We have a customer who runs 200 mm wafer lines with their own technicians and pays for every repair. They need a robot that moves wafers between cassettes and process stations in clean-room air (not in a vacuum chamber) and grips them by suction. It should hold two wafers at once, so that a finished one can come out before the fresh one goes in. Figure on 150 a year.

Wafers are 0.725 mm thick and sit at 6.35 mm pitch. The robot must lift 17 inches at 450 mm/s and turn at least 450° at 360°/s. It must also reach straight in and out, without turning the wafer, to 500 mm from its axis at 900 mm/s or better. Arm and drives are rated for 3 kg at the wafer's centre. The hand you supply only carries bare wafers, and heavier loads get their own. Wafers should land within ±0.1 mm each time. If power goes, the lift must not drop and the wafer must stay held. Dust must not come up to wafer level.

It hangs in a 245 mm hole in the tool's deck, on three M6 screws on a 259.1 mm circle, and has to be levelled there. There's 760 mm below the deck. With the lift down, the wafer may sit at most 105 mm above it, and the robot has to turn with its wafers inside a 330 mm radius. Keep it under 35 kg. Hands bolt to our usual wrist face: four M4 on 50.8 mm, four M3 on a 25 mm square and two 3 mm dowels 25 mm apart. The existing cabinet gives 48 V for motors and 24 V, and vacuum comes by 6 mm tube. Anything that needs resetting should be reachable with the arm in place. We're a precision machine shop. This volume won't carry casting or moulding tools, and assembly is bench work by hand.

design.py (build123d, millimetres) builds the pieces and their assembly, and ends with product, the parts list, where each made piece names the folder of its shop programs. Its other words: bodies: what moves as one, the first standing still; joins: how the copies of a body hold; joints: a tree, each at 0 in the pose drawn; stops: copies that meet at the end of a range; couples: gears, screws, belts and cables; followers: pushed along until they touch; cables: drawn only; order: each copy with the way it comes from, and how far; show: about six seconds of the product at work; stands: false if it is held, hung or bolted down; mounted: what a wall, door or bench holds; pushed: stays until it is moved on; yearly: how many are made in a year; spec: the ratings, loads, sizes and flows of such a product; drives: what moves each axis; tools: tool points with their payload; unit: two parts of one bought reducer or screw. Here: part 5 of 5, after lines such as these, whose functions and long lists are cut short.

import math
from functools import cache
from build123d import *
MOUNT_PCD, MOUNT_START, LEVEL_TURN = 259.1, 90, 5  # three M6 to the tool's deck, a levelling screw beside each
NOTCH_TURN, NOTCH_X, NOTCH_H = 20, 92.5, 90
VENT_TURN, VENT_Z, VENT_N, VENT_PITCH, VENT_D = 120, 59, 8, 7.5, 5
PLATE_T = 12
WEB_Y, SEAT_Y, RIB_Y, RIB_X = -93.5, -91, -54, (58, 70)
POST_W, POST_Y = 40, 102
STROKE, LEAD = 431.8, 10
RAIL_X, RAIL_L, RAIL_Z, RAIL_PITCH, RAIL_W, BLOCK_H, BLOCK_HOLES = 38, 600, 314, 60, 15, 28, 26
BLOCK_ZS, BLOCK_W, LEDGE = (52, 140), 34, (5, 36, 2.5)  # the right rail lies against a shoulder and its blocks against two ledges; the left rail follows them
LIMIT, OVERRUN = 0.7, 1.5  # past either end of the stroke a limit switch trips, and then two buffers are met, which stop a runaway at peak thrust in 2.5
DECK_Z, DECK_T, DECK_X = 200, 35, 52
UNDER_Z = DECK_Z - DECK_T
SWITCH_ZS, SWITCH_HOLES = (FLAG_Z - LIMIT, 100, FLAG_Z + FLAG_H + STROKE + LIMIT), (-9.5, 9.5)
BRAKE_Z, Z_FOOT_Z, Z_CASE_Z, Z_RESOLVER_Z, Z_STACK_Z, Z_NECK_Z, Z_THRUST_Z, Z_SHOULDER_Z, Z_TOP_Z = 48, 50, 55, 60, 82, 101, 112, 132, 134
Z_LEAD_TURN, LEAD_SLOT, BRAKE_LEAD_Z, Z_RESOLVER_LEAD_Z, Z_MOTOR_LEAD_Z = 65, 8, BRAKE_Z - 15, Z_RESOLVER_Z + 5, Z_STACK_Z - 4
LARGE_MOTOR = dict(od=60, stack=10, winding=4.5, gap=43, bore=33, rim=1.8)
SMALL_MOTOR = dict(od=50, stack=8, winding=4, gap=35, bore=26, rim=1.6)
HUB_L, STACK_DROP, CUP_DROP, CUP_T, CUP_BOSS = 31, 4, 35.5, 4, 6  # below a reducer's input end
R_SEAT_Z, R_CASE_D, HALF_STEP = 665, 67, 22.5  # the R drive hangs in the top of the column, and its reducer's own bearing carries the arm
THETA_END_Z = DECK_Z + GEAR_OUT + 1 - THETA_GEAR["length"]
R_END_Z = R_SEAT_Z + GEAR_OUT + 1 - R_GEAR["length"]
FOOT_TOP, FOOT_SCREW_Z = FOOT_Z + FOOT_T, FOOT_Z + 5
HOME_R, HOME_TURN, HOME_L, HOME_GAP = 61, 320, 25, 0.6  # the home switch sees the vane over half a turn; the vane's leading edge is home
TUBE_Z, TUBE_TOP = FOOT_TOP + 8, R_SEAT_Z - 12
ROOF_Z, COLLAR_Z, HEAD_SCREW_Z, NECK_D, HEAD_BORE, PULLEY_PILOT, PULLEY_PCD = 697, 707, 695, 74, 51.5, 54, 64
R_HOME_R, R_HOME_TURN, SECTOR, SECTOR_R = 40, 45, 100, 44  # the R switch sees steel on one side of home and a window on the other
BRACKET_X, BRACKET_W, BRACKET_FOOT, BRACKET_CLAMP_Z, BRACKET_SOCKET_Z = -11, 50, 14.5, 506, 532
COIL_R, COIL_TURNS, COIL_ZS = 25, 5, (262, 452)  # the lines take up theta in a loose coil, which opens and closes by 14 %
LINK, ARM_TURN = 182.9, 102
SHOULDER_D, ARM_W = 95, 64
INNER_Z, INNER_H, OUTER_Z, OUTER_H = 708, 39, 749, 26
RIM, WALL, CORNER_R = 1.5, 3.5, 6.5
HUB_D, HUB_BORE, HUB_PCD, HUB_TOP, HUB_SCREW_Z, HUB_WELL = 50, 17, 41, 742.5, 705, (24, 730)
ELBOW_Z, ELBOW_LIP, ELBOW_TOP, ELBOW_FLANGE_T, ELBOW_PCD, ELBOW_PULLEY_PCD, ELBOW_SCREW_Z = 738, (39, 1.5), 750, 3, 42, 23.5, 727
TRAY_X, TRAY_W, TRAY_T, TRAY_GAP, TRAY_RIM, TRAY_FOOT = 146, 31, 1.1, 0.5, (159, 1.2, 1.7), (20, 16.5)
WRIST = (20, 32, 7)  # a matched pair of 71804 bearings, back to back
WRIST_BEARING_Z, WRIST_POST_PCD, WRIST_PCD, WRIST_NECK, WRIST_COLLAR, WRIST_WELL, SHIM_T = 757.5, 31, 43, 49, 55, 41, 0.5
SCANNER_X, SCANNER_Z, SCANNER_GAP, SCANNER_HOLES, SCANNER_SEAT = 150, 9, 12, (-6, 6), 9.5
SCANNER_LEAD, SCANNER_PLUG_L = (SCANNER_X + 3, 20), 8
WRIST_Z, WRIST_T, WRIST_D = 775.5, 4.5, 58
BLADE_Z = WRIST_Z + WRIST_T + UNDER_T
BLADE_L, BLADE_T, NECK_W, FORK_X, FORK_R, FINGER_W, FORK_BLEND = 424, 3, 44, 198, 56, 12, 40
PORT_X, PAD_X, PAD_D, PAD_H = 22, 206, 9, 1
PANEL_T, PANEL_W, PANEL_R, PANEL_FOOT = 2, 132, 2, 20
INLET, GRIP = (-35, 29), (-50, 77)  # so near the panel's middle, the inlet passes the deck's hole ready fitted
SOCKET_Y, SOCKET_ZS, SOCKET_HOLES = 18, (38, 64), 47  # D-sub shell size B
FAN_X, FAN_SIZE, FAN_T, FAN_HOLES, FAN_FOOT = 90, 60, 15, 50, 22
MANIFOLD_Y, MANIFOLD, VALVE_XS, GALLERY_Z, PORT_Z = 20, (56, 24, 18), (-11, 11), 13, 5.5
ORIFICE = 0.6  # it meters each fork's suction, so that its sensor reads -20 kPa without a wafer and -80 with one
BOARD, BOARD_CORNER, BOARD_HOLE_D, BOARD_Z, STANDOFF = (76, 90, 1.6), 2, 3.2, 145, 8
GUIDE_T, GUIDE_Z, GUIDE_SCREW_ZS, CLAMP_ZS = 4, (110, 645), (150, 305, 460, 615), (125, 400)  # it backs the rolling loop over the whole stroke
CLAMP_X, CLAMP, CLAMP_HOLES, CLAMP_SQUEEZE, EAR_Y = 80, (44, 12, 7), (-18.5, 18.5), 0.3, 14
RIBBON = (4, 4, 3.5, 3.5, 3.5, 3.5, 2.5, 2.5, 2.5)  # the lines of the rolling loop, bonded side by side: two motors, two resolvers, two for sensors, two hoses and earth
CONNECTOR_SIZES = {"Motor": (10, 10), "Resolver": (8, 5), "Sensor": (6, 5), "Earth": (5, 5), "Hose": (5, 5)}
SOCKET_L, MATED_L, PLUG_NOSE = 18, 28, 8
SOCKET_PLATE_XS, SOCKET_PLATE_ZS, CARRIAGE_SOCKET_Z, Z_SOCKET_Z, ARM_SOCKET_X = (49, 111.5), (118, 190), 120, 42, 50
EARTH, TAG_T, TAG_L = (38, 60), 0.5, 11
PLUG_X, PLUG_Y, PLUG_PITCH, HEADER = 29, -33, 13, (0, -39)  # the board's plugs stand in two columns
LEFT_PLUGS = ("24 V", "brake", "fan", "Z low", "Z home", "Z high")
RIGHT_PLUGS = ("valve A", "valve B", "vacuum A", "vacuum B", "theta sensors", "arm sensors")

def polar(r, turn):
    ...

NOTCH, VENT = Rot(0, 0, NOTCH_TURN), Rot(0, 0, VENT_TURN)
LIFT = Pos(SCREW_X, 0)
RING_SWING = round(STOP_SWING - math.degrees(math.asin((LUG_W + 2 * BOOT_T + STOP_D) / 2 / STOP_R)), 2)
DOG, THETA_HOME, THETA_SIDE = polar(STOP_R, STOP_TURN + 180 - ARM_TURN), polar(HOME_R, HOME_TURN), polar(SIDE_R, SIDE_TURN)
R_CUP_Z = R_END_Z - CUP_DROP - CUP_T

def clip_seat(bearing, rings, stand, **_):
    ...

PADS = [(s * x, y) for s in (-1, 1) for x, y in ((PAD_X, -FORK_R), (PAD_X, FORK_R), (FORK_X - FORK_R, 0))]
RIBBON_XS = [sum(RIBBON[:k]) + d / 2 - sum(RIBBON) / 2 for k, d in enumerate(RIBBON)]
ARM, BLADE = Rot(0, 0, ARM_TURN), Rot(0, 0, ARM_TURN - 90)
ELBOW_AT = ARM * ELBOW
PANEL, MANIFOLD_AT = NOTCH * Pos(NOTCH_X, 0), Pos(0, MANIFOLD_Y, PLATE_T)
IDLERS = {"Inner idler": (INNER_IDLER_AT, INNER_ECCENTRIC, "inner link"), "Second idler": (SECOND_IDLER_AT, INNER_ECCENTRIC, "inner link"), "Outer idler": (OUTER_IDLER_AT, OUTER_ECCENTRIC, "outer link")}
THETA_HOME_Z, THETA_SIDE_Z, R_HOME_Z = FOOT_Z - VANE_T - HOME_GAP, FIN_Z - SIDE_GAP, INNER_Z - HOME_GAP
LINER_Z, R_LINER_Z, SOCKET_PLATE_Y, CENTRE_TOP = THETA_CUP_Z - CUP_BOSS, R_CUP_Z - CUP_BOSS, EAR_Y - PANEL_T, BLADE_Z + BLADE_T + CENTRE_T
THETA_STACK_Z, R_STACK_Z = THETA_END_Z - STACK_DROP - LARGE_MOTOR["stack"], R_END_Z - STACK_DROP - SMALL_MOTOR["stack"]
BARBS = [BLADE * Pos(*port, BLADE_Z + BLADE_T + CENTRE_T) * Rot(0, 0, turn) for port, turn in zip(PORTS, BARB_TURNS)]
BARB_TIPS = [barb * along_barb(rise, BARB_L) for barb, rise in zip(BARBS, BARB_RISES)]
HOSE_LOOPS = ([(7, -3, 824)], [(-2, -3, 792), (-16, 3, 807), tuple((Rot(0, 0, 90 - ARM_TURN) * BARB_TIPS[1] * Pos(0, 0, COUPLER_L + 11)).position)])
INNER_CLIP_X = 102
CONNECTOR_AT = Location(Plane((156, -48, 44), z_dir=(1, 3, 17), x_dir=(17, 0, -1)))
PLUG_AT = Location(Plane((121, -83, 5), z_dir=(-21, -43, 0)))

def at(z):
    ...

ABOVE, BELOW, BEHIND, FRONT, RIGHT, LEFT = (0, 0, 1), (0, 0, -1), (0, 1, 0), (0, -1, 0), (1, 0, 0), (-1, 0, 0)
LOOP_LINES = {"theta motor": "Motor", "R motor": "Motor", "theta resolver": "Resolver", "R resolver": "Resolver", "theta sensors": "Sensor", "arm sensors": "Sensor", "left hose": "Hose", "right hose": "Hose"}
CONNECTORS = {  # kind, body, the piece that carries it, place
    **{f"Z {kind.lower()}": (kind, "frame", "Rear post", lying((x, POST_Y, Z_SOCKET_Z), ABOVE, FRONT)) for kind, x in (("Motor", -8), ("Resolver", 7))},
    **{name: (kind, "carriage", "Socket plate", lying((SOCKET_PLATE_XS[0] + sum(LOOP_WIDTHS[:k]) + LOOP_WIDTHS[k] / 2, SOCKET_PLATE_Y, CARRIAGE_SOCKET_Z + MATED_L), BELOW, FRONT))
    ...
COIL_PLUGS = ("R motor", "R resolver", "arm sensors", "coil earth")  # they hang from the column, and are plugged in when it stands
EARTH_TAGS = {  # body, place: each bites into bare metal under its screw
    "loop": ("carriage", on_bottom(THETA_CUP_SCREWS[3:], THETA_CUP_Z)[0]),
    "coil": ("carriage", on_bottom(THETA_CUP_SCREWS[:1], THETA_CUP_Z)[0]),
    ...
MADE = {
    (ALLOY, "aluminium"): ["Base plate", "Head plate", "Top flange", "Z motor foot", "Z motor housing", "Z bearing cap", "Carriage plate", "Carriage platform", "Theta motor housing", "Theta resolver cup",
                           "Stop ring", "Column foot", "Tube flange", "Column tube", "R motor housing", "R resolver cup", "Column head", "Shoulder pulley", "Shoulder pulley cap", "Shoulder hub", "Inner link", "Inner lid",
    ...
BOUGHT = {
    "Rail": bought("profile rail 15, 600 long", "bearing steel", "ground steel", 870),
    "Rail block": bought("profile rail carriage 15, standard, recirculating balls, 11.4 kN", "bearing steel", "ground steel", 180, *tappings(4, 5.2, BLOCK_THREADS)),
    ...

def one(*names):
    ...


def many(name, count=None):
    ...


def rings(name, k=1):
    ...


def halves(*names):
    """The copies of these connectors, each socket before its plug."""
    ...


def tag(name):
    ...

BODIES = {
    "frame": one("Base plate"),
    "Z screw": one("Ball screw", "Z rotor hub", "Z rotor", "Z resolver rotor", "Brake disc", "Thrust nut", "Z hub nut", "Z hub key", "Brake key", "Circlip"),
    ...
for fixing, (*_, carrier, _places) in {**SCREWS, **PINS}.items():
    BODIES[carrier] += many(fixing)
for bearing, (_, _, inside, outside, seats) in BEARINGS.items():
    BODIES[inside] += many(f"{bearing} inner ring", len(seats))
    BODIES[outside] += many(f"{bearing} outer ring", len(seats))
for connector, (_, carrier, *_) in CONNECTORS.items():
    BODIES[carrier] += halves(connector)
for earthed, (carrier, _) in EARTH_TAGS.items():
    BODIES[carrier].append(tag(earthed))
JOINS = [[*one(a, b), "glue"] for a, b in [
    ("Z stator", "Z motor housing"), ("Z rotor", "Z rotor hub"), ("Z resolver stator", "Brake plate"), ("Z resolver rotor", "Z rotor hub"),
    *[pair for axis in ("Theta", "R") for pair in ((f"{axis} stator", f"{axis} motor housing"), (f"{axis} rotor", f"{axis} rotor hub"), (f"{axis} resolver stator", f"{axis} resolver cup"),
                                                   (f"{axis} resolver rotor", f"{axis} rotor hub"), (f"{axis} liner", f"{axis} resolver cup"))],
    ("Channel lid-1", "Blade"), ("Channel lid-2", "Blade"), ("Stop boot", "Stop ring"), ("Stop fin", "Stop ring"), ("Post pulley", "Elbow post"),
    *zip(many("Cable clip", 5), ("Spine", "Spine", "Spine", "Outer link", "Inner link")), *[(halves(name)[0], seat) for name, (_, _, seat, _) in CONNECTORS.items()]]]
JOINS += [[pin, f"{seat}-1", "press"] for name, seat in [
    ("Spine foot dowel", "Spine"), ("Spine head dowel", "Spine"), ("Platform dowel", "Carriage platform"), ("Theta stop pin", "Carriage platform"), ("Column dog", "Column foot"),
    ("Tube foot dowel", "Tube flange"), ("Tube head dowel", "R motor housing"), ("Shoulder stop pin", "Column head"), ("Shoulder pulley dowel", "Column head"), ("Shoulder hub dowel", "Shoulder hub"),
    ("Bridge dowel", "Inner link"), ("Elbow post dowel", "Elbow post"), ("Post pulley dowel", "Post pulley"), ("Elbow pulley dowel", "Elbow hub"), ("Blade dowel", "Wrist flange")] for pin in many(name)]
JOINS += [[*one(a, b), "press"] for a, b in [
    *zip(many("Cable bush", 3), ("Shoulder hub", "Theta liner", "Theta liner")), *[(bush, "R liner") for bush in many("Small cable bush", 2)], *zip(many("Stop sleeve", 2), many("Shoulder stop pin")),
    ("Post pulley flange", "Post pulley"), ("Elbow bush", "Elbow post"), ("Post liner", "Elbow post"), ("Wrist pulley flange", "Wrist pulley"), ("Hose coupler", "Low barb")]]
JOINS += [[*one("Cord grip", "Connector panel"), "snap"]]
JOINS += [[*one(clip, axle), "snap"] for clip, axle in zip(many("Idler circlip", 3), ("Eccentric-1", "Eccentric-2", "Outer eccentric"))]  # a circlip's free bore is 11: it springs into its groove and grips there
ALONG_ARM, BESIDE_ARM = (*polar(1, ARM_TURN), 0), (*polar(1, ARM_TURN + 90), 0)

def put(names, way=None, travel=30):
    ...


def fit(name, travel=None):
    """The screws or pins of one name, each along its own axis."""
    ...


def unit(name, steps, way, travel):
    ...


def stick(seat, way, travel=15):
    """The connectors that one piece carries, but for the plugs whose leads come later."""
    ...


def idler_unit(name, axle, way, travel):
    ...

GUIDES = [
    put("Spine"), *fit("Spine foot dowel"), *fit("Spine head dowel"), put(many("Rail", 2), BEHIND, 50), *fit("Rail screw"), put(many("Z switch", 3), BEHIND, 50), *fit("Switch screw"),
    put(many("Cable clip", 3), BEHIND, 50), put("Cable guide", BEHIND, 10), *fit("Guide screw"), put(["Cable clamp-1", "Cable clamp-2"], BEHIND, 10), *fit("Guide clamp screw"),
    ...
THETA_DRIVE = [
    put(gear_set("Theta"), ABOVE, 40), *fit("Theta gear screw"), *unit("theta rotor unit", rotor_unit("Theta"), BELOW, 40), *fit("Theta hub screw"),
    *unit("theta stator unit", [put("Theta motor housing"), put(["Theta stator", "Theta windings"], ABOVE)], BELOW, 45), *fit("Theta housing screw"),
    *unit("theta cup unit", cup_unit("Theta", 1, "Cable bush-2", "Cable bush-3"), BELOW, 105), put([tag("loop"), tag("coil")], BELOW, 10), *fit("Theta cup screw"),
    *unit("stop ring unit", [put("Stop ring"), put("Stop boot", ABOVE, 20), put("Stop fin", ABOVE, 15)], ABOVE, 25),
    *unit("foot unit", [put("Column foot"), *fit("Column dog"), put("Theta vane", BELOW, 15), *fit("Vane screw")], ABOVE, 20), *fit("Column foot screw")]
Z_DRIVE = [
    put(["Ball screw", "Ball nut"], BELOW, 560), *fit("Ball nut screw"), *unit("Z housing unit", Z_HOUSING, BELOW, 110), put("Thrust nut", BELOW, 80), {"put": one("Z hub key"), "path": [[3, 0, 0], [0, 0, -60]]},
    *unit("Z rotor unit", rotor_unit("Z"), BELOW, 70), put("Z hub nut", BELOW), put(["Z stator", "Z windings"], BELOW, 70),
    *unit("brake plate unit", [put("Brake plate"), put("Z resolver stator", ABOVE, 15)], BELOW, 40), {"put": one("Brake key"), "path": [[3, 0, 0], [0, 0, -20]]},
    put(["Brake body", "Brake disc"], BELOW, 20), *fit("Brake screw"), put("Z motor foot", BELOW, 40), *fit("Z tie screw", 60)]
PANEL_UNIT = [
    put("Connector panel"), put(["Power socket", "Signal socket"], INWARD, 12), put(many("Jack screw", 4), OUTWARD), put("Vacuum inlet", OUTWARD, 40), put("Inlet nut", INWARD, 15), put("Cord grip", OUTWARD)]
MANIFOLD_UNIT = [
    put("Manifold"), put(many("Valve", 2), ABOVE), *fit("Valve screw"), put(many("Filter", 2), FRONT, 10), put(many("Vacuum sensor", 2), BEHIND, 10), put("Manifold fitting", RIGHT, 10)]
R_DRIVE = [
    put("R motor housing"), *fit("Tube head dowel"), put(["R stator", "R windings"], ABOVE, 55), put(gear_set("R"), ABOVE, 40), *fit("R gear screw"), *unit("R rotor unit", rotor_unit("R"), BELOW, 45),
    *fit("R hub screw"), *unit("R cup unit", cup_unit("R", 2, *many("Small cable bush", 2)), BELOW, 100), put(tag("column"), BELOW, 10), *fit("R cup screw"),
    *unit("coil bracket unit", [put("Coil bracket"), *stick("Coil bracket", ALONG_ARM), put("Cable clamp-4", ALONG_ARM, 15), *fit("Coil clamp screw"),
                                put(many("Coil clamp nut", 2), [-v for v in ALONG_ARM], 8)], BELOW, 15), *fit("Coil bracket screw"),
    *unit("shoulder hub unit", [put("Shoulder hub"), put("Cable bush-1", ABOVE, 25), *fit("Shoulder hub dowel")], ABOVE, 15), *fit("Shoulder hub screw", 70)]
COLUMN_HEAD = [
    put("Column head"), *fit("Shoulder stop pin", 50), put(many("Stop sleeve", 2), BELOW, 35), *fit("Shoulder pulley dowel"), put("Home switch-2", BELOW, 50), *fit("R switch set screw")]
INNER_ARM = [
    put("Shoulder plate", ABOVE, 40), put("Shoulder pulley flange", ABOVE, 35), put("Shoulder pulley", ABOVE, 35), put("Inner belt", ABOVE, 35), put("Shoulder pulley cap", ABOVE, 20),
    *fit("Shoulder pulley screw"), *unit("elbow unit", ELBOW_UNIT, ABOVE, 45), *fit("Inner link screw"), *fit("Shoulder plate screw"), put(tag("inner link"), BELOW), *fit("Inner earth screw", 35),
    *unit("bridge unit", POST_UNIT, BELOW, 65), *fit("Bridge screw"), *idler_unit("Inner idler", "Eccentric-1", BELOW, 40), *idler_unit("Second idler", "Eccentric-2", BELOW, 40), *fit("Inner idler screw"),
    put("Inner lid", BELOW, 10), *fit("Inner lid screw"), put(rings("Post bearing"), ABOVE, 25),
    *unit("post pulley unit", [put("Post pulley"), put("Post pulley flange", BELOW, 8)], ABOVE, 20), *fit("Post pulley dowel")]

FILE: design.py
OUTER_LINK = [
    put("Outer link"), put("Cable clip-4", ABOVE), put("Scanner grommet", [-v for v in BESIDE_ARM], 8), put("Wrist post", ABOVE), *fit("Wrist post screw"),
    *idler_unit("Outer idler", "Outer eccentric", ABOVE, 30), *fit("Outer idler screw"),
    put("Scanner bracket", BESIDE_ARM, 10), *unit("scanner unit", [put("Scanner"), put("Scanner plug", [-v for v in BESIDE_ARM], 8)], BESIDE_ARM, 15), *fit("Scanner screw")]
# The outer belt is laid in with the throw outward, and tensioned to 330 N a span with the arm out, where the idler's screw lies open from below
OUTER_ARM = [
    *unit("outer link unit", OUTER_LINK, ABOVE, 25), *fit("Outer link screw", 30), put("Outer belt", ABOVE, 25),
    *unit("wrist unit", [put("Wrist pulley"), put("Wrist pulley flange", ABOVE, 10), put(rings("Wrist bearing", 1), ABOVE, 25), put(rings("Wrist bearing", 2), ABOVE, 15)], ABOVE, 25),
    put("Wrist nut", ABOVE, 10), put("Elbow guide", ABOVE, 25), *fit("Elbow guide screw"), put(tag("outer link"), ABOVE), *fit("Outer earth screw", 30),
    put("Outer lid", ABOVE, 10), *fit("Outer lid screw"), put("Wrist lid", ABOVE, 10), *fit("Wrist lid screw"),
    # The blade's dowels are pressed on the bench, with the flange on an anvil inside its spigot, so that no bearing takes the force; a hollow punch leaves them 3 proud
    put("Wrist shim", ABOVE, 10), *unit("wrist flange unit", [put("Wrist flange"), *fit("Blade dowel")], ABOVE, 10), *fit("Wrist flange screw"), put("Under plate", ABOVE, 10),
    *unit("blade unit", [put("Centre plate"), put(many("O-ring", 2), BELOW, 6), put(["Steep barb", "Low barb"], ABOVE, 8),
                         *unit("fork unit", [put("Blade"), put(many("Channel lid", 2), BELOW, 5)], BELOW, 10), *fit("Blade tie screw")], ABOVE, 10), *fit("Blade screw"),
    put("Wrist grommet", ABOVE, 12), put(tag("blade"), ABOVE, 8), *fit("Blade earth screw"), put("Hose coupler", [round(v, 5) for v in Plane(BARB_TIPS[1]).z_dir], 8)]

# Column and arm are built and tried on the bench. The head goes on and its switch is plugged in while the R drive is still open; tube, top flange and tube flange are then threaded on
# from below, over the coil, whose lower ends are all free; and all is lowered through the head plate, the coil's plugs and hoses going down the theta liner one by one
COLUMN = [
    *R_DRIVE, *unit("column head unit", COLUMN_HEAD, ABOVE, 85), {"put": halves("R switch")[1:], "path": [[0, 0, 10], [50 * v for v in BESIDE_ARM]]},
    put("Column tube", BELOW, 160), *fit("Tube head screw", 70), *INNER_ARM, *OUTER_ARM,
    *unit("flange unit", [put("Top flange"), put("Seal ring", BELOW, 10), put("Seal retainer", BELOW, 10), *fit("Retainer screw"), *fit("Levelling screw")], BELOW, 470),
    *unit("tube flange unit", [put("Tube flange"), *fit("Tube foot dowel")], BELOW, 15), *fit("Tube foot screw")]
ORDER = [
    put("Base plate"), put(["Buffer-1", "Buffer-2"], ABOVE, 12), *unit("lift unit", GUIDES + THETA_DRIVE + Z_DRIVE, ABOVE, 30), *fit("Spine foot screw"),
    *unit("manifold unit", MANIFOLD_UNIT, ABOVE, 20), *fit("Manifold screw"), put("Earth lug", ABOVE, 10), *fit("Earth screw"),
    *unit("panel unit", PANEL_UNIT, ABOVE, 20), *fit("Panel screw"),
    *unit("fan unit", [put("Fan bracket"), put("Fan", (*polar(1, VENT_TURN), 0), 10), *fit("Fan screw"), put(many("Fan nut", 4), (*polar(-1, VENT_TURN), 0), 8)], ABOVE, 20), *fit("Fan bracket screw"),
    *unit("post unit", [put("Rear post"), *stick("Rear post", FRONT), put(many("Standoff", 4), FRONT, 10), put("Board", FRONT, 10), *fit("Board screw")], ABOVE, 15), *fit("Post foot screw"),
    *unit("head plate unit", [put("Head plate"), put(["Buffer-3", "Buffer-4"], BELOW, 12)], ABOVE, 30), *fit("Spine head screw"), *fit("Post head screw"),
    put(rings("Screw head bearing"), ABOVE, 20), put("Circlip", ABOVE, 10),
    *fit("Z motor screw"),  # the nut's screws are tightened with the carriage at the top, and then these with it at the bottom, which aligns the screw to the rails
    *unit("column unit", COLUMN, ABOVE, 480),
    *[{"put": [copy], "path": [[0, 0, 20], [*polar(200, turn), 0]]} for copy, turn in zip(many("Tube flange screw"), (180, 205, 180, 0, 0, 0))],
    *[{"put": [copy], "path": [[0, 0, -30], [*polar(200, turn), 0]]} for copy, turn in zip(many("Flange screw"), (0, 0, 180, 180, 27, 0))],
    *[{"put": halves(name)[1:], "path": [[0, 0, -22], [100, 0, 0]]} for name in COIL_PLUGS],
    put("Left cover", LEFT, 140), put("Right cover", RIGHT, 140), *fit("Front seam screw"), *fit("Rear seam screw"), put("Lead connector", RIGHT, 20), put("Lead plug", ABOVE, 20)]

# Cables and hoses

def run(body, *points, on=Location(), radius=None):
    return [(body, (on * Pos(*point)).position, *([radius] if radius else [])) for point in points]


def cable(d, finish, corners, loose=False):
    """A cable through corners, each rounded to three diameters' radius or to a radius of its own, or as widely as it can be if the cable hangs loose."""
    def place(body, point, way):
        return [body, [round(v, 2) for v in point], [round(v, 3) for v in way]]

    legs = [b[1] - a[1] for a, b in zip(corners, corners[1:])]
    points = [place(*corners[0], legs[0].normalized())]
    for (body, corner, *own), before, after in zip(corners[1:], legs, legs[1:]):
        u, v, radius = before.normalized(), after.normalized(), max([3.1 * d, *own])
        half = math.radians(u.get_angle(v)) / 2
        if half < 0.02:
            points.append(place(body, corner, u))
            continue
        if loose:
            radius = max(radius, 0.45 * min(before.length, after.length) / math.tan(half))
        middle = corner + (v - u).normalized() * radius * (1 / math.cos(half) - 1)
        reach = radius * math.tan(half)
        points += [place(body, corner - u * reach, u), *([place(body, middle, (u + v).normalized())] if half > 0.6 else []), place(body, corner + v * reach, v)]
    return {"d": d, "finish": finish, "through": points + [place(*corners[-1], legs[-1].normalized())]}


def twin(corners):
    """A red and a black wire, side by side from the pins of a plug on the board to two terminals 6 apart."""
    ways = [(b - a).normalized() for (_, a), (_, b) in zip(corners, corners[1:])]
    side = Vector(0, 0, 1)
    shifts = [side]
    for before, after in zip(ways, ways[1:]):
        shifts.append(side - before * side.dot(before + after) / before.dot(before + after))
        side = shifts[-1] - after * shifts[-1].dot(after)
    shifts[-1:] = [shifts[-1] * 3, side * 3]
    return [cable(1.1, finish, [(body, point + shift * sign) for (body, point), shift in zip(corners, shifts)]) for finish, sign in (("red rubber", 1), ("black rubber", -1))]


PLUGS = {name: (side * PLUG_X, PLUG_Y + k * PLUG_PITCH) for side, names in ((-1, LEFT_PLUGS), (1, RIGHT_PLUGS)) for k, name in enumerate(names)}
BOARD_FACE, FLOOR_Z = POST_Y - STANDOFF - BOARD[2], PLATE_T + 2.5
POWER_Z, SIGNAL_Z = SOCKET_ZS
SLOT_Z, INNER_LOW_Z, OUTER_HIGH_Z, OUTER_LOW_Z, WRIST_LOW_Z, DIVE_XS, LOOP_Z = 741.1, 707.2, 772.2, 754.4, 751.4, (118, 153), 440
COIL_LINES = {"R motor": 0, "R resolver": 60, "arm sensors": 300, "left hose": 240, "earth": 120, "right hose": 180}  # where each lies in the theta liner
ARM_LANES = {"left hose": -2.7, "right hose": 0, "mapper": 2.7, "earth": 4.3}  # side by side through the shoulder
ELBOW_LANES = {"earth": -4, "left hose": -2.1, "right hose": 0.6, "mapper": 3.3}


def from_socket(z, y, inward=22):
    back = NOTCH_X - PANEL_T - 10
    return run("frame", (back, y, z), (back - inward, y, z), on=NOTCH)


def from_board(name, down_to):
    x, up = PLUGS[name]
    y = 81 - 3 * (up - PLUG_Y) / PLUG_PITCH
    return run("frame", (x, BOARD_FACE, BOARD_Z + up), (x, y, BOARD_Z + up), (x, y, down_to))


def to_z_drive(z, outside, inside):
    return run("frame", (*polar(outside, Z_LEAD_TURN), z), (*polar(inside, Z_LEAD_TURN), z), on=LIFT)


def to_z_switch(name, lane, x, z):
    y = WEB_Y + 1.6
    end = [(x, y, z), (-12.5, y, z)] if x else [(x, y, z - 3.5)]
    return from_board(name, FLOOR_Z + 6) + run("frame", (lane, 45, FLOOR_Z), (lane, -35, FLOOR_Z), (x, -70, FLOOR_Z), (x, y, FLOOR_Z), *end)


def lead_end(name, plug, straight, side=0):
    """Where a lead leaves a connector's socket or plug, and how far it runs straight from there."""
    kind, body, _, place = CONNECTORS[name]
    return run(body, *[(side, CONNECTOR_SIZES[kind][1] / 2, MATED_L + out if plug else -out) for out in (0, straight)], on=place)


def tag_end(name, straight, side=0):
    body, place = EARTH_TAGS[name]
    return run(body, *[(TAG_L + out, side, 1.6) for out in (0, straight)], on=place)


def ribbon_lane(name):
    k = [*LOOP_LINES, "earth"].index(name)
    return RIBBON_XS[k], RIBBON[k] / 2


def rolling_loop(name, start):
    """Up the guide, over to the carriage, and down through its clamp to a socket."""
    across, r = ribbon_lane(name)
    x, fixed, moving = CLAMP_X + across, RIB_Y + GUIDE_T + r, SOCKET_PLATE_Y - r
    points = run("frame", (x, fixed, start), (x, fixed, CLAMP_ZS[0]), (x, fixed, CLAMP_ZS[1]), (x, fixed, LOOP_Z), (x, moving, LOOP_Z))
    return points + run("carriage", (x, moving, DECK_Z), (x, moving, UNDER_Z + 5)) + (lead_end(name, False, 6)[::-1] if name in LOOP_LINES else [])


def from_carriage(name, level, *through_points, side=0):
    return lead_end(name, True, CARRIAGE_SOCKET_Z - level, side) + run("carriage", *[(*point, level) for point in through_points])


def up_the_coil(name, start):
    """Through the theta liner, round the loose coil in the column, and up through the clamp on the bracket."""
    lane, lift, (low, high), (across, r) = polar(4.3, COIL_LINES[name]), 4.2 * list(COIL_LINES).index(name), COIL_ZS, ribbon_lane(name)
    count = 6 * COIL_TURNS + 2
    step = (360 * COIL_TURNS + ARM_TURN) / count
    coil = [(*polar(COIL_R / math.cos(math.radians(step / 2)), k * step), low + lift + (high - low) * k / count) for k in range(count + 1)]
    return (run("carriage", (*lane, start), (*lane, LINER_Z + 5)) + run("column", (*lane, FOOT_TOP), (*lane, low + lift - 20), coil[0]) + run("column", *coil[1:-1], radius=0.7 * COIL_R)
            + run("column", coil[-1]) + run("column", (BRACKET_X + r, across, BRACKET_CLAMP_Z - 15), (BRACKET_X + r, across, BRACKET_CLAMP_Z + 11), on=ARM))


def up_the_shoulder(name, start):
    """Through the R drive and the shoulder hub."""
    y = ARM_LANES[name]
    x, lane = (-2.2, 2) if name == "earth" else (0, y)
    return run("column", (x, lane, start), (x, lane, R_END_Z), on=ARM) + run("inner link", (x, lane, ROOF_Z), (x, y, HUB_WELL[1] - 15), (x, y, SLOT_Z), (HUB_D / 2 + 3, y, SLOT_Z), on=ARM)


def up_the_elbow(name):
    """Trough and tray each turn with their own link, so nothing sweeps over the lines: they lay round each other in the liner, half a turn each way, and draw 1 from the slack."""
    y = ELBOW_LANES[name]
    return run("inner link", (DIVE_XS[1], y, INNER_LOW_Z), on=ARM) + run("inner link", (LINK, y, INNER_LOW_Z), on=ARM, radius=7.75) + run("outer link", (LINK, y, OUTER_HIGH_Z), on=ARM, radius=7.75)


def from_link(name):
    """Through the clip between the idlers' seats, and down between the belt's spans."""
    y = ARM_LANES[name]
    return lead_end(f"link {name}", True, 3) + run("inner link", (INNER_CLIP_X - 8, y, SLOT_Z), (DIVE_XS[0], y, SLOT_Z), on=ARM) + up_the_elbow(name)


def along_outer_link(y, side):
    return run("outer link", (106, y, OUTER_LOW_Z), (70, y, OUTER_LOW_Z), (54, side, OUTER_LOW_Z), (38, side, WRIST_LOW_Z), on=ARM)


def fork_hose(k, lane, level, bend):
    """From a filter on the manifold to the barb of one fork, in three lengths."""
    name, x, side, z = ("left hose", "right hose")[k], VALVE_XS[k], (-1.35, 1.35)[k], PLATE_T + PORT_Z
    tip, y = MANIFOLD_Y - MANIFOLD[1] / 2 - 20, ARM_LANES[name]
    return [run("frame", (x, tip, z), (x, lane, z), (60, lane, z)) + rolling_loop(name, z),
            from_carriage(name, level, *bend) + up_the_coil(name, level) + run("column", (0, ribbon_lane(name)[0], 526), on=ARM) + up_the_shoulder(name, 550) + lead_end(f"link {name}", False, 5)[::-1],
            from_link(name) + run("outer link", (168, ELBOW_LANES[name], OUTER_HIGH_Z), (TRAY_X - 3, y - 2, OUTER_HIGH_Z), on=ARM) + along_outer_link(y - 7, side) + run("outer link", (-4, side, WRIST_LOW_Z), on=ARM)
            + run("blade", (-side, -4, WRIST_Z + 2), *HOSE_LOOPS[k], on=BLADE) + run("blade", (0, 0, 0), on=BARB_TIPS[k])]


def stop_lead(y, *outside):
    return (from_socket(SIGNAL_Z, y + 49, 9) + run("frame", (NOTCH_X - 18, y, GRIP[1]), (NOTCH_X + 11, y, GRIP[1]), on=NOTCH) + run("frame", *outside)
            + run("frame", (y - GRIP[0], 0, 27), (y - GRIP[0], 0, 17), on=CONNECTOR_AT))


MOTOR_LEADS = [
    from_socket(POWER_Z, 16) + lead_end("Z motor", False, 17)[::-1],
    lead_end("Z motor", True, 15) + run("frame", (-8, 60, 83)) + to_z_drive(Z_MOTOR_LEAD_Z, 55, 28.2),
    from_socket(POWER_Z, 8) + rolling_loop("theta motor", POWER_Z),
    from_carriage("theta motor", 107, (29.6, 0)) + run("carriage", (29.6, 0, THETA_STACK_Z - LARGE_MOTOR["winding"])),
    from_socket(POWER_Z, 3, 16) + rolling_loop("R motor", POWER_Z),
    from_carriage("R motor", 102.5) + up_the_coil("R motor", 102.5) + lead_end("column motor", False, 6)[::-1],
    lead_end("column motor", True, 9) + run("column", (24.6, 0, R_CUP_Z - 8), (24.6, 0, R_STACK_Z - SMALL_MOTOR["winding"]), on=ARM)]
RESOLVER_LEADS = [
    from_socket(SIGNAL_Z, 13) + run("frame", (30, 52, 26)) + lead_end("Z resolver", False, 12)[::-1],
    lead_end("Z resolver", True, 12) + run("frame", (7, 52, 78)) + to_z_drive(Z_RESOLVER_LEAD_Z, 48, 26),
    from_socket(SIGNAL_Z, 8, 20) + rolling_loop("theta resolver", SIGNAL_Z),
    from_carriage("theta resolver", 108, (66, -14), (0, -21.8)) + run("carriage", (0, -21.8, THETA_END_Z - HUB_L + 1)),
    from_socket(SIGNAL_Z, 3, 14) + rolling_loop("R resolver", SIGNAL_Z),
    from_carriage("R resolver", 98) + up_the_coil("R resolver", 98) + lead_end("column resolver", False, 6)[::-1],
    lead_end("column resolver", True, 11) + run("column", (0, -16.8, R_CUP_Z - 7), (0, -16.8, R_END_Z - HUB_L + 1), on=ARM)]
SENSOR_CABLES = [
    from_board("theta sensors", 76) + rolling_loop("theta sensors", 76),
    from_board("arm sensors", 80) + rolling_loop("arm sensors", 80),
    from_carriage("arm sensors", 103.5, (85, -8)) + up_the_coil("arm sensors", 103.5) + lead_end("column sensor", False, 6, 1.2)[::-1]]
SWITCH_LEADS = [
    *[from_carriage("theta sensors", 112, switch, side=side) + run("carriage", (*switch, face - HOME_L)) for switch, face, side in ((THETA_HOME, THETA_HOME_Z, 1.3), (THETA_SIDE, THETA_SIDE_Z, -1.3))],
    lead_end("R switch", True, 6)
    + run("column", *[(*polar(r, R_HOME_TURN), z) for r, z in ((36, R_CUP_Z - 10), (36, TUBE_TOP + 2), (R_HOME_R, R_SEAT_Z - 2.5), (R_HOME_R, R_HOME_Z - HOME_L))], on=ARM),
    lead_end("column sensor", True, 8) + up_the_shoulder("mapper", R_LINER_Z - 7) + lead_end("link mapper", False, 5)[::-1],
    from_link("mapper") + run("outer link", *[(SCANNER_LEAD[0], y, OUTER_HIGH_Z) for y in (ELBOW_LANES["mapper"], TRAY_W / 2 + 2)],
                              *[(SCANNER_LEAD[0], y, OUTER_Z + SCANNER_LEAD[1]) for y in (ARM_W / 2 - WALL - 4, ARM_W / 2 + SCANNER_GAP - SCANNER_PLUG_L)], on=ARM)]
EARTH_LEADS = [
    from_socket(POWER_Z, 33, 14) + run("frame", (EARTH[0] + 2, 36, 34), (EARTH[0], 36, PLATE_T + 1.8), (EARTH[0], EARTH[1] - 13, PLATE_T + 1.8)),
    from_socket(POWER_Z, -1, 10) + rolling_loop("earth", POWER_Z) + run("carriage", (CLAMP_X + RIBBON_XS[-1], -8, 155)) + tag_end("loop", 14)[::-1],
    tag_end("coil", 9) + run("carriage", (45, 24.7, CARRIAGE_SOCKET_Z + MATED_L + 9)) + lead_end("coil earth", False, 9)[::-1],
    from_carriage("coil earth", 110, (25, 30), (-7.5, 22)) + up_the_coil("earth", 110) + run("column", (0, 15, 526), (0, 15, 570), on=ARM) + tag_end("column", 10.2)[::-1]]
ARM_EARTH_LEADS = [
    tag_end("column", 4, 0.9) + run("column", (6.2, 20, 580), on=ARM) + up_the_shoulder("earth", 578)
    + run("inner link", (45, 10.5, SLOT_Z), (81, 10.5, SLOT_Z), (92, 6.3, SLOT_Z), (DIVE_XS[0] + 2, 6.3, SLOT_Z), (124, 6.3, 739), on=ARM) + tag_end("inner link", 3, 0.6)[::-1],
    tag_end("inner link", 3, -0.6) + run("inner link", (130, -5.5, 732.5), on=ARM) + up_the_elbow("earth")
    + run("outer link", (168, ELBOW_LANES["earth"], OUTER_HIGH_Z), (TRAY_X - 3, -8, OUTER_HIGH_Z), (122, -9.6, 766), on=ARM) + tag_end("outer link", 7, 0.6)[::-1],
    tag_end("outer link", 8, -0.6) + along_outer_link(-12, -3.3)
    + run("outer link", (-1, -3.3, WRIST_LOW_Z), on=ARM) + run("blade", (3.3, -1, WRIST_Z + 2), (3.3, -1, CENTRE_TOP + 5), (17, 9, CENTRE_TOP + 2), on=BLADE) + tag_end("blade", 6)[::-1]]
CABLES = [
    *[cable(4, "orange rubber", way) for way in MOTOR_LEADS],
    *[cable(3.5, "green rubber", way) for way in RESOLVER_LEADS],
    *[cable(3.5, "black rubber", way) for way in SENSOR_CABLES],
    *[cable(2.5, "black rubber", way) for way in SWITCH_LEADS],
    cable(2, "black rubber", lead_end("column sensor", False, 7, -1.7) + lead_end("R switch", False, 7)[::-1]),  # the R switch's three cores are looped on to its own socket
    *[cable(2.5, "green rubber", way) for way in EARTH_LEADS],
    *[cable(1, "green rubber", way) for way in ARM_EARTH_LEADS],
    *[cable(2.5, "#b8626e rubber", way) for way in fork_hose(0, -33, 99.5, [(92, -12)])],  # left fork
    *[cable(2.5, "#8f9a96 rubber", way) for way in fork_hose(1, -27, 96, [(94, -19), (-4.3, -19)])],  # right fork
    *twin(from_board("brake", BRAKE_LEAD_Z) + to_z_drive(BRAKE_LEAD_Z, 52, 28.3)),  # brake
    cable(4, "blue rubber", run("frame", (NOTCH_X - 12, *INLET), (NOTCH_X - 32, *INLET), on=NOTCH)
          + run("frame", (32 + MANIFOLD[0] / 2, 3, GALLERY_Z), (6 + MANIFOLD[0] / 2, 3, GALLERY_Z), on=MANIFOLD_AT)),  # vacuum supply
    cable(3.5, "grey rubber", from_board("24 V", 55) + from_socket(POWER_Z, 26)[::-1]),  # 24 V
    cable(5, "grey rubber", from_socket(SIGNAL_Z, 26) + run("frame", (HEADER[0], 74, 68), (HEADER[0], 74, BOARD_Z + HEADER[1]), (HEADER[0], BOARD_FACE, BOARD_Z + HEADER[1]))),  # inputs and outputs
    *twin(from_board("fan", 108) + run("frame", (FAN_X + 7, 10, 108), (FAN_X + 7, 10, VENT_Z + FAN_SIZE / 2), on=VENT)),  # fan
    *[cable(2, "black rubber", to_z_switch(*way)) for way in zip(LEFT_PLUGS[3:], (-31, -34, -37), (0, -20.1, -22.3), SWITCH_ZS)],  # Z switches
    *[wire for name, x in zip(RIGHT_PLUGS[:2], VALVE_XS) for wire in twin(from_board(name, 86) + run("frame", (x, MANIFOLD_Y, 84), (x, MANIFOLD_Y, PLATE_T + MANIFOLD[2] + 24)))],  # valves
    *[cable(2, "black rubber", from_board(name, 22) + run("frame", (x, 66, PLATE_T + PORT_Z), (x, MANIFOLD_Y + MANIFOLD[1] / 2 + 18, PLATE_T + PORT_Z))) for name, x in zip(RIGHT_PLUGS[2:4], VALVE_XS)],  # vacuum sensors
    cable(1.8, "black rubber", stop_lead(GRIP[0] + 1, (133, -26, 86)), loose=True),  # stop loop, out
    cable(1.8, "black rubber", stop_lead(GRIP[0] - 1, (140, -30, 76)), loose=True),  # stop loop, back
    cable(2.2, "#2b2470 rubber", run("frame", (0, 0, 0), (0, 0, -17), on=CONNECTOR_AT) + run("frame", (0, 0, -14), (0, 0, 0), on=PLUG_AT), loose=True),  # stop loop, to its plug
]

Z_AXIS, ORIGIN = [0, 0, 1], [0, 0, 0]


def hinge(name, on, moves, place, *span):
    return {"name": name, "type": "hinge", "on": on, "moves": moves, "at": list(place.position), "axis": Z_AXIS, **({"range": list(span)} if span else {})}


def suction(start, end, bore):
    return {"of": "air", "bar": 0.8, "in": list(start.position), "out": list(end.position), "bore": bore}


def pad_load(pad):
    """A pad's share of the payload, whose middle lies over the middle of the fork."""
    root = (PAD_X - FORK_X) / (PAD_X - FORK_X + FORK_R)
    share = (1 - root) / 2 if pad[1] else root
    return {"on": "Blade-1", "newtons": round(30 * share, 2), "way": [0, 0, -1], "at": list((BLADE * Pos(*pad, BLADE_Z + BLADE_T + PAD_H)).position)}


product = {
    "name": "Wafer handling robot, top mounted, 17 inch lift, double fork blade",
    "yearly": 150,
    "pieces": {**{name: {"folder": name.lower().replace(" ", "_"), "material": material, "finish": finish} for (material, finish), names in MADE.items() for name in names}, **BOUGHT},
    "bodies": BODIES,
    "joins": JOINS,
    "joints": [
        {"name": "lift", "type": "slide", "on": "frame", "moves": "carriage", "at": [RAIL_X, SEAT_Y + 8, sum(BLOCK_ZS) / 2], "axis": Z_AXIS, "range": [-OVERRUN, STROKE + OVERRUN]},
        hinge("theta", "carriage", "column", at(DECK_Z + 10), -250, 250),
        hinge("shoulder", "column", "inner link", at(R_SEAT_Z + 10), -90, 90),
        hinge("elbow", "inner link", "outer link", ELBOW_AT * at(ELBOW_Z), -180, 180),
        hinge("wrist", "outer link", "blade", at(WRIST_BEARING_Z + WRIST[2]), -90, 90),
        hinge("Z screw", "frame", "Z screw", LIFT * at(Z_THRUST_Z + 10)),
        hinge("theta rotor", "carriage", "theta rotor", at(DECK_Z - 10)),
        hinge("R rotor", "column", "R rotor", at(R_SEAT_Z - 10)),
        hinge("stop ring", "carriage", "stop ring", at(DECK_Z + 4), -RING_SWING, RING_SWING),
        *[hinge(name.lower(), link, name.lower(), place * at((sizes["stand"] + clip_seat(**sizes)) / 2)) for name, (place, sizes, link) in IDLERS.items()],
    ],
    "stops": [  # theta and shoulder meet their cushioned pins 2 degrees past the controller's ranges
        {"joint": "lift", "at": -OVERRUN, "between": one("Carriage plate", "Buffer-1")}, {"joint": "lift", "at": STROKE + OVERRUN, "between": one("Carriage plate", "Buffer-3")},
        {"joint": "stop ring", "at": -RING_SWING, "between": one("Stop boot", "Theta stop pin-1")}, {"joint": "stop ring", "at": RING_SWING, "between": one("Stop boot", "Theta stop pin-2")},
    ],

    "couples": [
        {"follows": "Z screw", "drive": "lift", "ratio": -360 / LEAD, "between": one("Ball screw", "Ball nut"), "unit": True},
        {"follows": "theta rotor", "drive": "theta", "ratio": -50, "between": one("Theta wave generator", "Theta gear output"), "unit": True},
        {"follows": "R rotor", "drive": "shoulder", "ratio": -100, "between": one("R wave generator", "R gear output"), "unit": True},
        {"follows": "elbow", "drive": "shoulder", "ratio": -2, "between": one("Elbow pulley", "Shoulder pulley"), "belt": "Inner belt-1"},
        {"follows": "wrist", "drive": "elbow", "ratio": -0.5, "between": one("Wrist pulley", "Post pulley"), "belt": "Outer belt-1"},
        {"follows": "inner idler", "drive": "shoulder", "between": one("Inner idler outer ring", "Shoulder pulley"), "belt": "Inner belt-1"},
        {"follows": "second idler", "drive": "shoulder", "between": one("Second idler outer ring", "Shoulder pulley"), "belt": "Inner belt-1"},
        {"follows": "outer idler", "drive": "elbow", "between": one("Outer idler outer ring", "Post pulley"), "belt": "Outer belt-1"},
    ],
    "followers": [{"joint": "stop ring", "between": one("Stop boot", "Column dog"), "pushed": True}],
    "drives": [
        {"joint": "lift", "by": one("Z stator", "Z rotor"), "rated": 280, "peak": 790, "speed": 450, "brake": True},
        {"joint": "theta", "by": one("Theta stator", "Theta rotor"), "rated": 17, "peak": 49, "speed": 360},
        {"joint": "shoulder", "by": one("R stator", "R rotor"), "rated": 7.8, "peak": 28, "speed": 160},
    ],
    "tools": [{"on": "Blade-1", "at": list((BLADE * Pos(FORK_X, 0, BLADE_Z + BLADE_T + PAD_H)).position), "payload_kg": 3}],
    # Supply, all from the controller's cabinet, whose stop button opens a contactor in the motor bus and in the brake's own 24 V:
    #   48 V motor bus, three amplifiers; Z and theta 5.5 A rated and 15.4 A peak, R 3.4 A and, for its reducer's sake, 5.5 A: power socket, two 7.5 A contacts a phase, then three 0.75 mm2 cores to each motor's plug.
    #   Theta's current limit follows the reach, so that a blocked fork gets 87 N at most and both belts stay within their working pull: 15.4 A (49 N m) with the arm out, 5.5 A (17 N m) folded.
    #   Theta and shoulder move in turn, both on ramps of 500 degrees/s2; their peak torques, which the belts bear, are for stops and a blocked fork.
    #   24 V, 0.4 A: power socket, board, 1.1 A resettable fuse. It feeds the fan (0.07 A) and the nine sensors (0.2 A), and through two transistors the valves (0.04 A each).
    #   Brake, 24 V, 0.38 A, through the stop contactor: power socket, board, 0.75 A resettable fuse, a plug of its own kind, and a transistor, whose state the controller reads back.
    #   7 V, 10 kHz, 50 mA: signal socket, three pairs in a screen to the plug of each of the Z, theta and R resolvers.
    #   Inputs and outputs: signal socket, fourteen cores to the board. Out: brake, valves A and B. In: brake state, Z low, home and high, theta home and side, R home, mapper, vacuum A and B.
    #   Lift: Z home marks the last 12 above the bottom, in which the controller slows.
    #   Homing: R first, toward the side that its switch shows. Theta then turns anticlockwise while the side switch is on, and clockwise while it is off; home is where the vane goes off
    #     turning anticlockwise, or comes on turning clockwise. The edge at half a turn goes the other way. Wherever the ring was left, a search that starts away from home turns back at 166 degrees.
    #   Stop loop, 24 V, 20 mA: signal socket, two wires through the cord grip to the plug for the tool's door switch.
    #   Earth: power socket to the lug on the base plate, through the rolling loop to a tag on the carriage, and from a plug there to tags on column, both links and the blade's centre plate; panel and covers lie on bare spots.
    # The rolling loop and its two D-sub sockets are one harness, which unplugs at the board, the Z drive and the carriage. The coil turns with the column at its top only; it is drawn at rest
    "cables": CABLES,
    "order": ORDER,
    "show": [
        {"move": {"lift": 120, "theta": -12}, "seconds": 0.8}, {"move": {"shoulder": -70}, "seconds": 0.9}, {"move": {"lift": 130}, "seconds": 0.3}, {"move": {"shoulder": 0}, "seconds": 0.9},
        {"move": {"lift": 400, "theta": 168}, "seconds": 1.2}, {"move": {"shoulder": -70}, "seconds": 0.9}, {"move": {"lift": 390}, "seconds": 0.3}, {"move": {"shoulder": 0}, "seconds": 0.9},
        {"move": {"lift": 0, "theta": 0}, "seconds": 1.2},
    ],
    "stands": False,
    "mounted": ["Top flange-1"],
    "spec": {
        "grams": 30000,
        "volts": 48,
        "mates": [["Top flange-1", f"PCD {MOUNT_PCD}"]],
        "loads": [*[pad_load(pad) for pad in PADS if pad[0] > 0],
                  {"joint": "theta", "newton_metres": 49}, {"joint": "shoulder", "newton_metres": 28}, {"joint": "lift", "newtons": 790}],
        "flows": [suction(MANIFOLD_AT * Pos(MANIFOLD[0] / 2 + 8, 3, GALLERY_Z), MANIFOLD_AT * Pos(x, -MANIFOLD[1] / 2 - 10, PORT_Z), ORIFICE) for x in VALVE_XS]
                 + [suction(barb * at(-1), BLADE * Pos(side * PAD_X, FORK_R, BLADE_Z + BLADE_T), 1) for barb, side in zip(BARBS, (-1, 1))],
    },
}
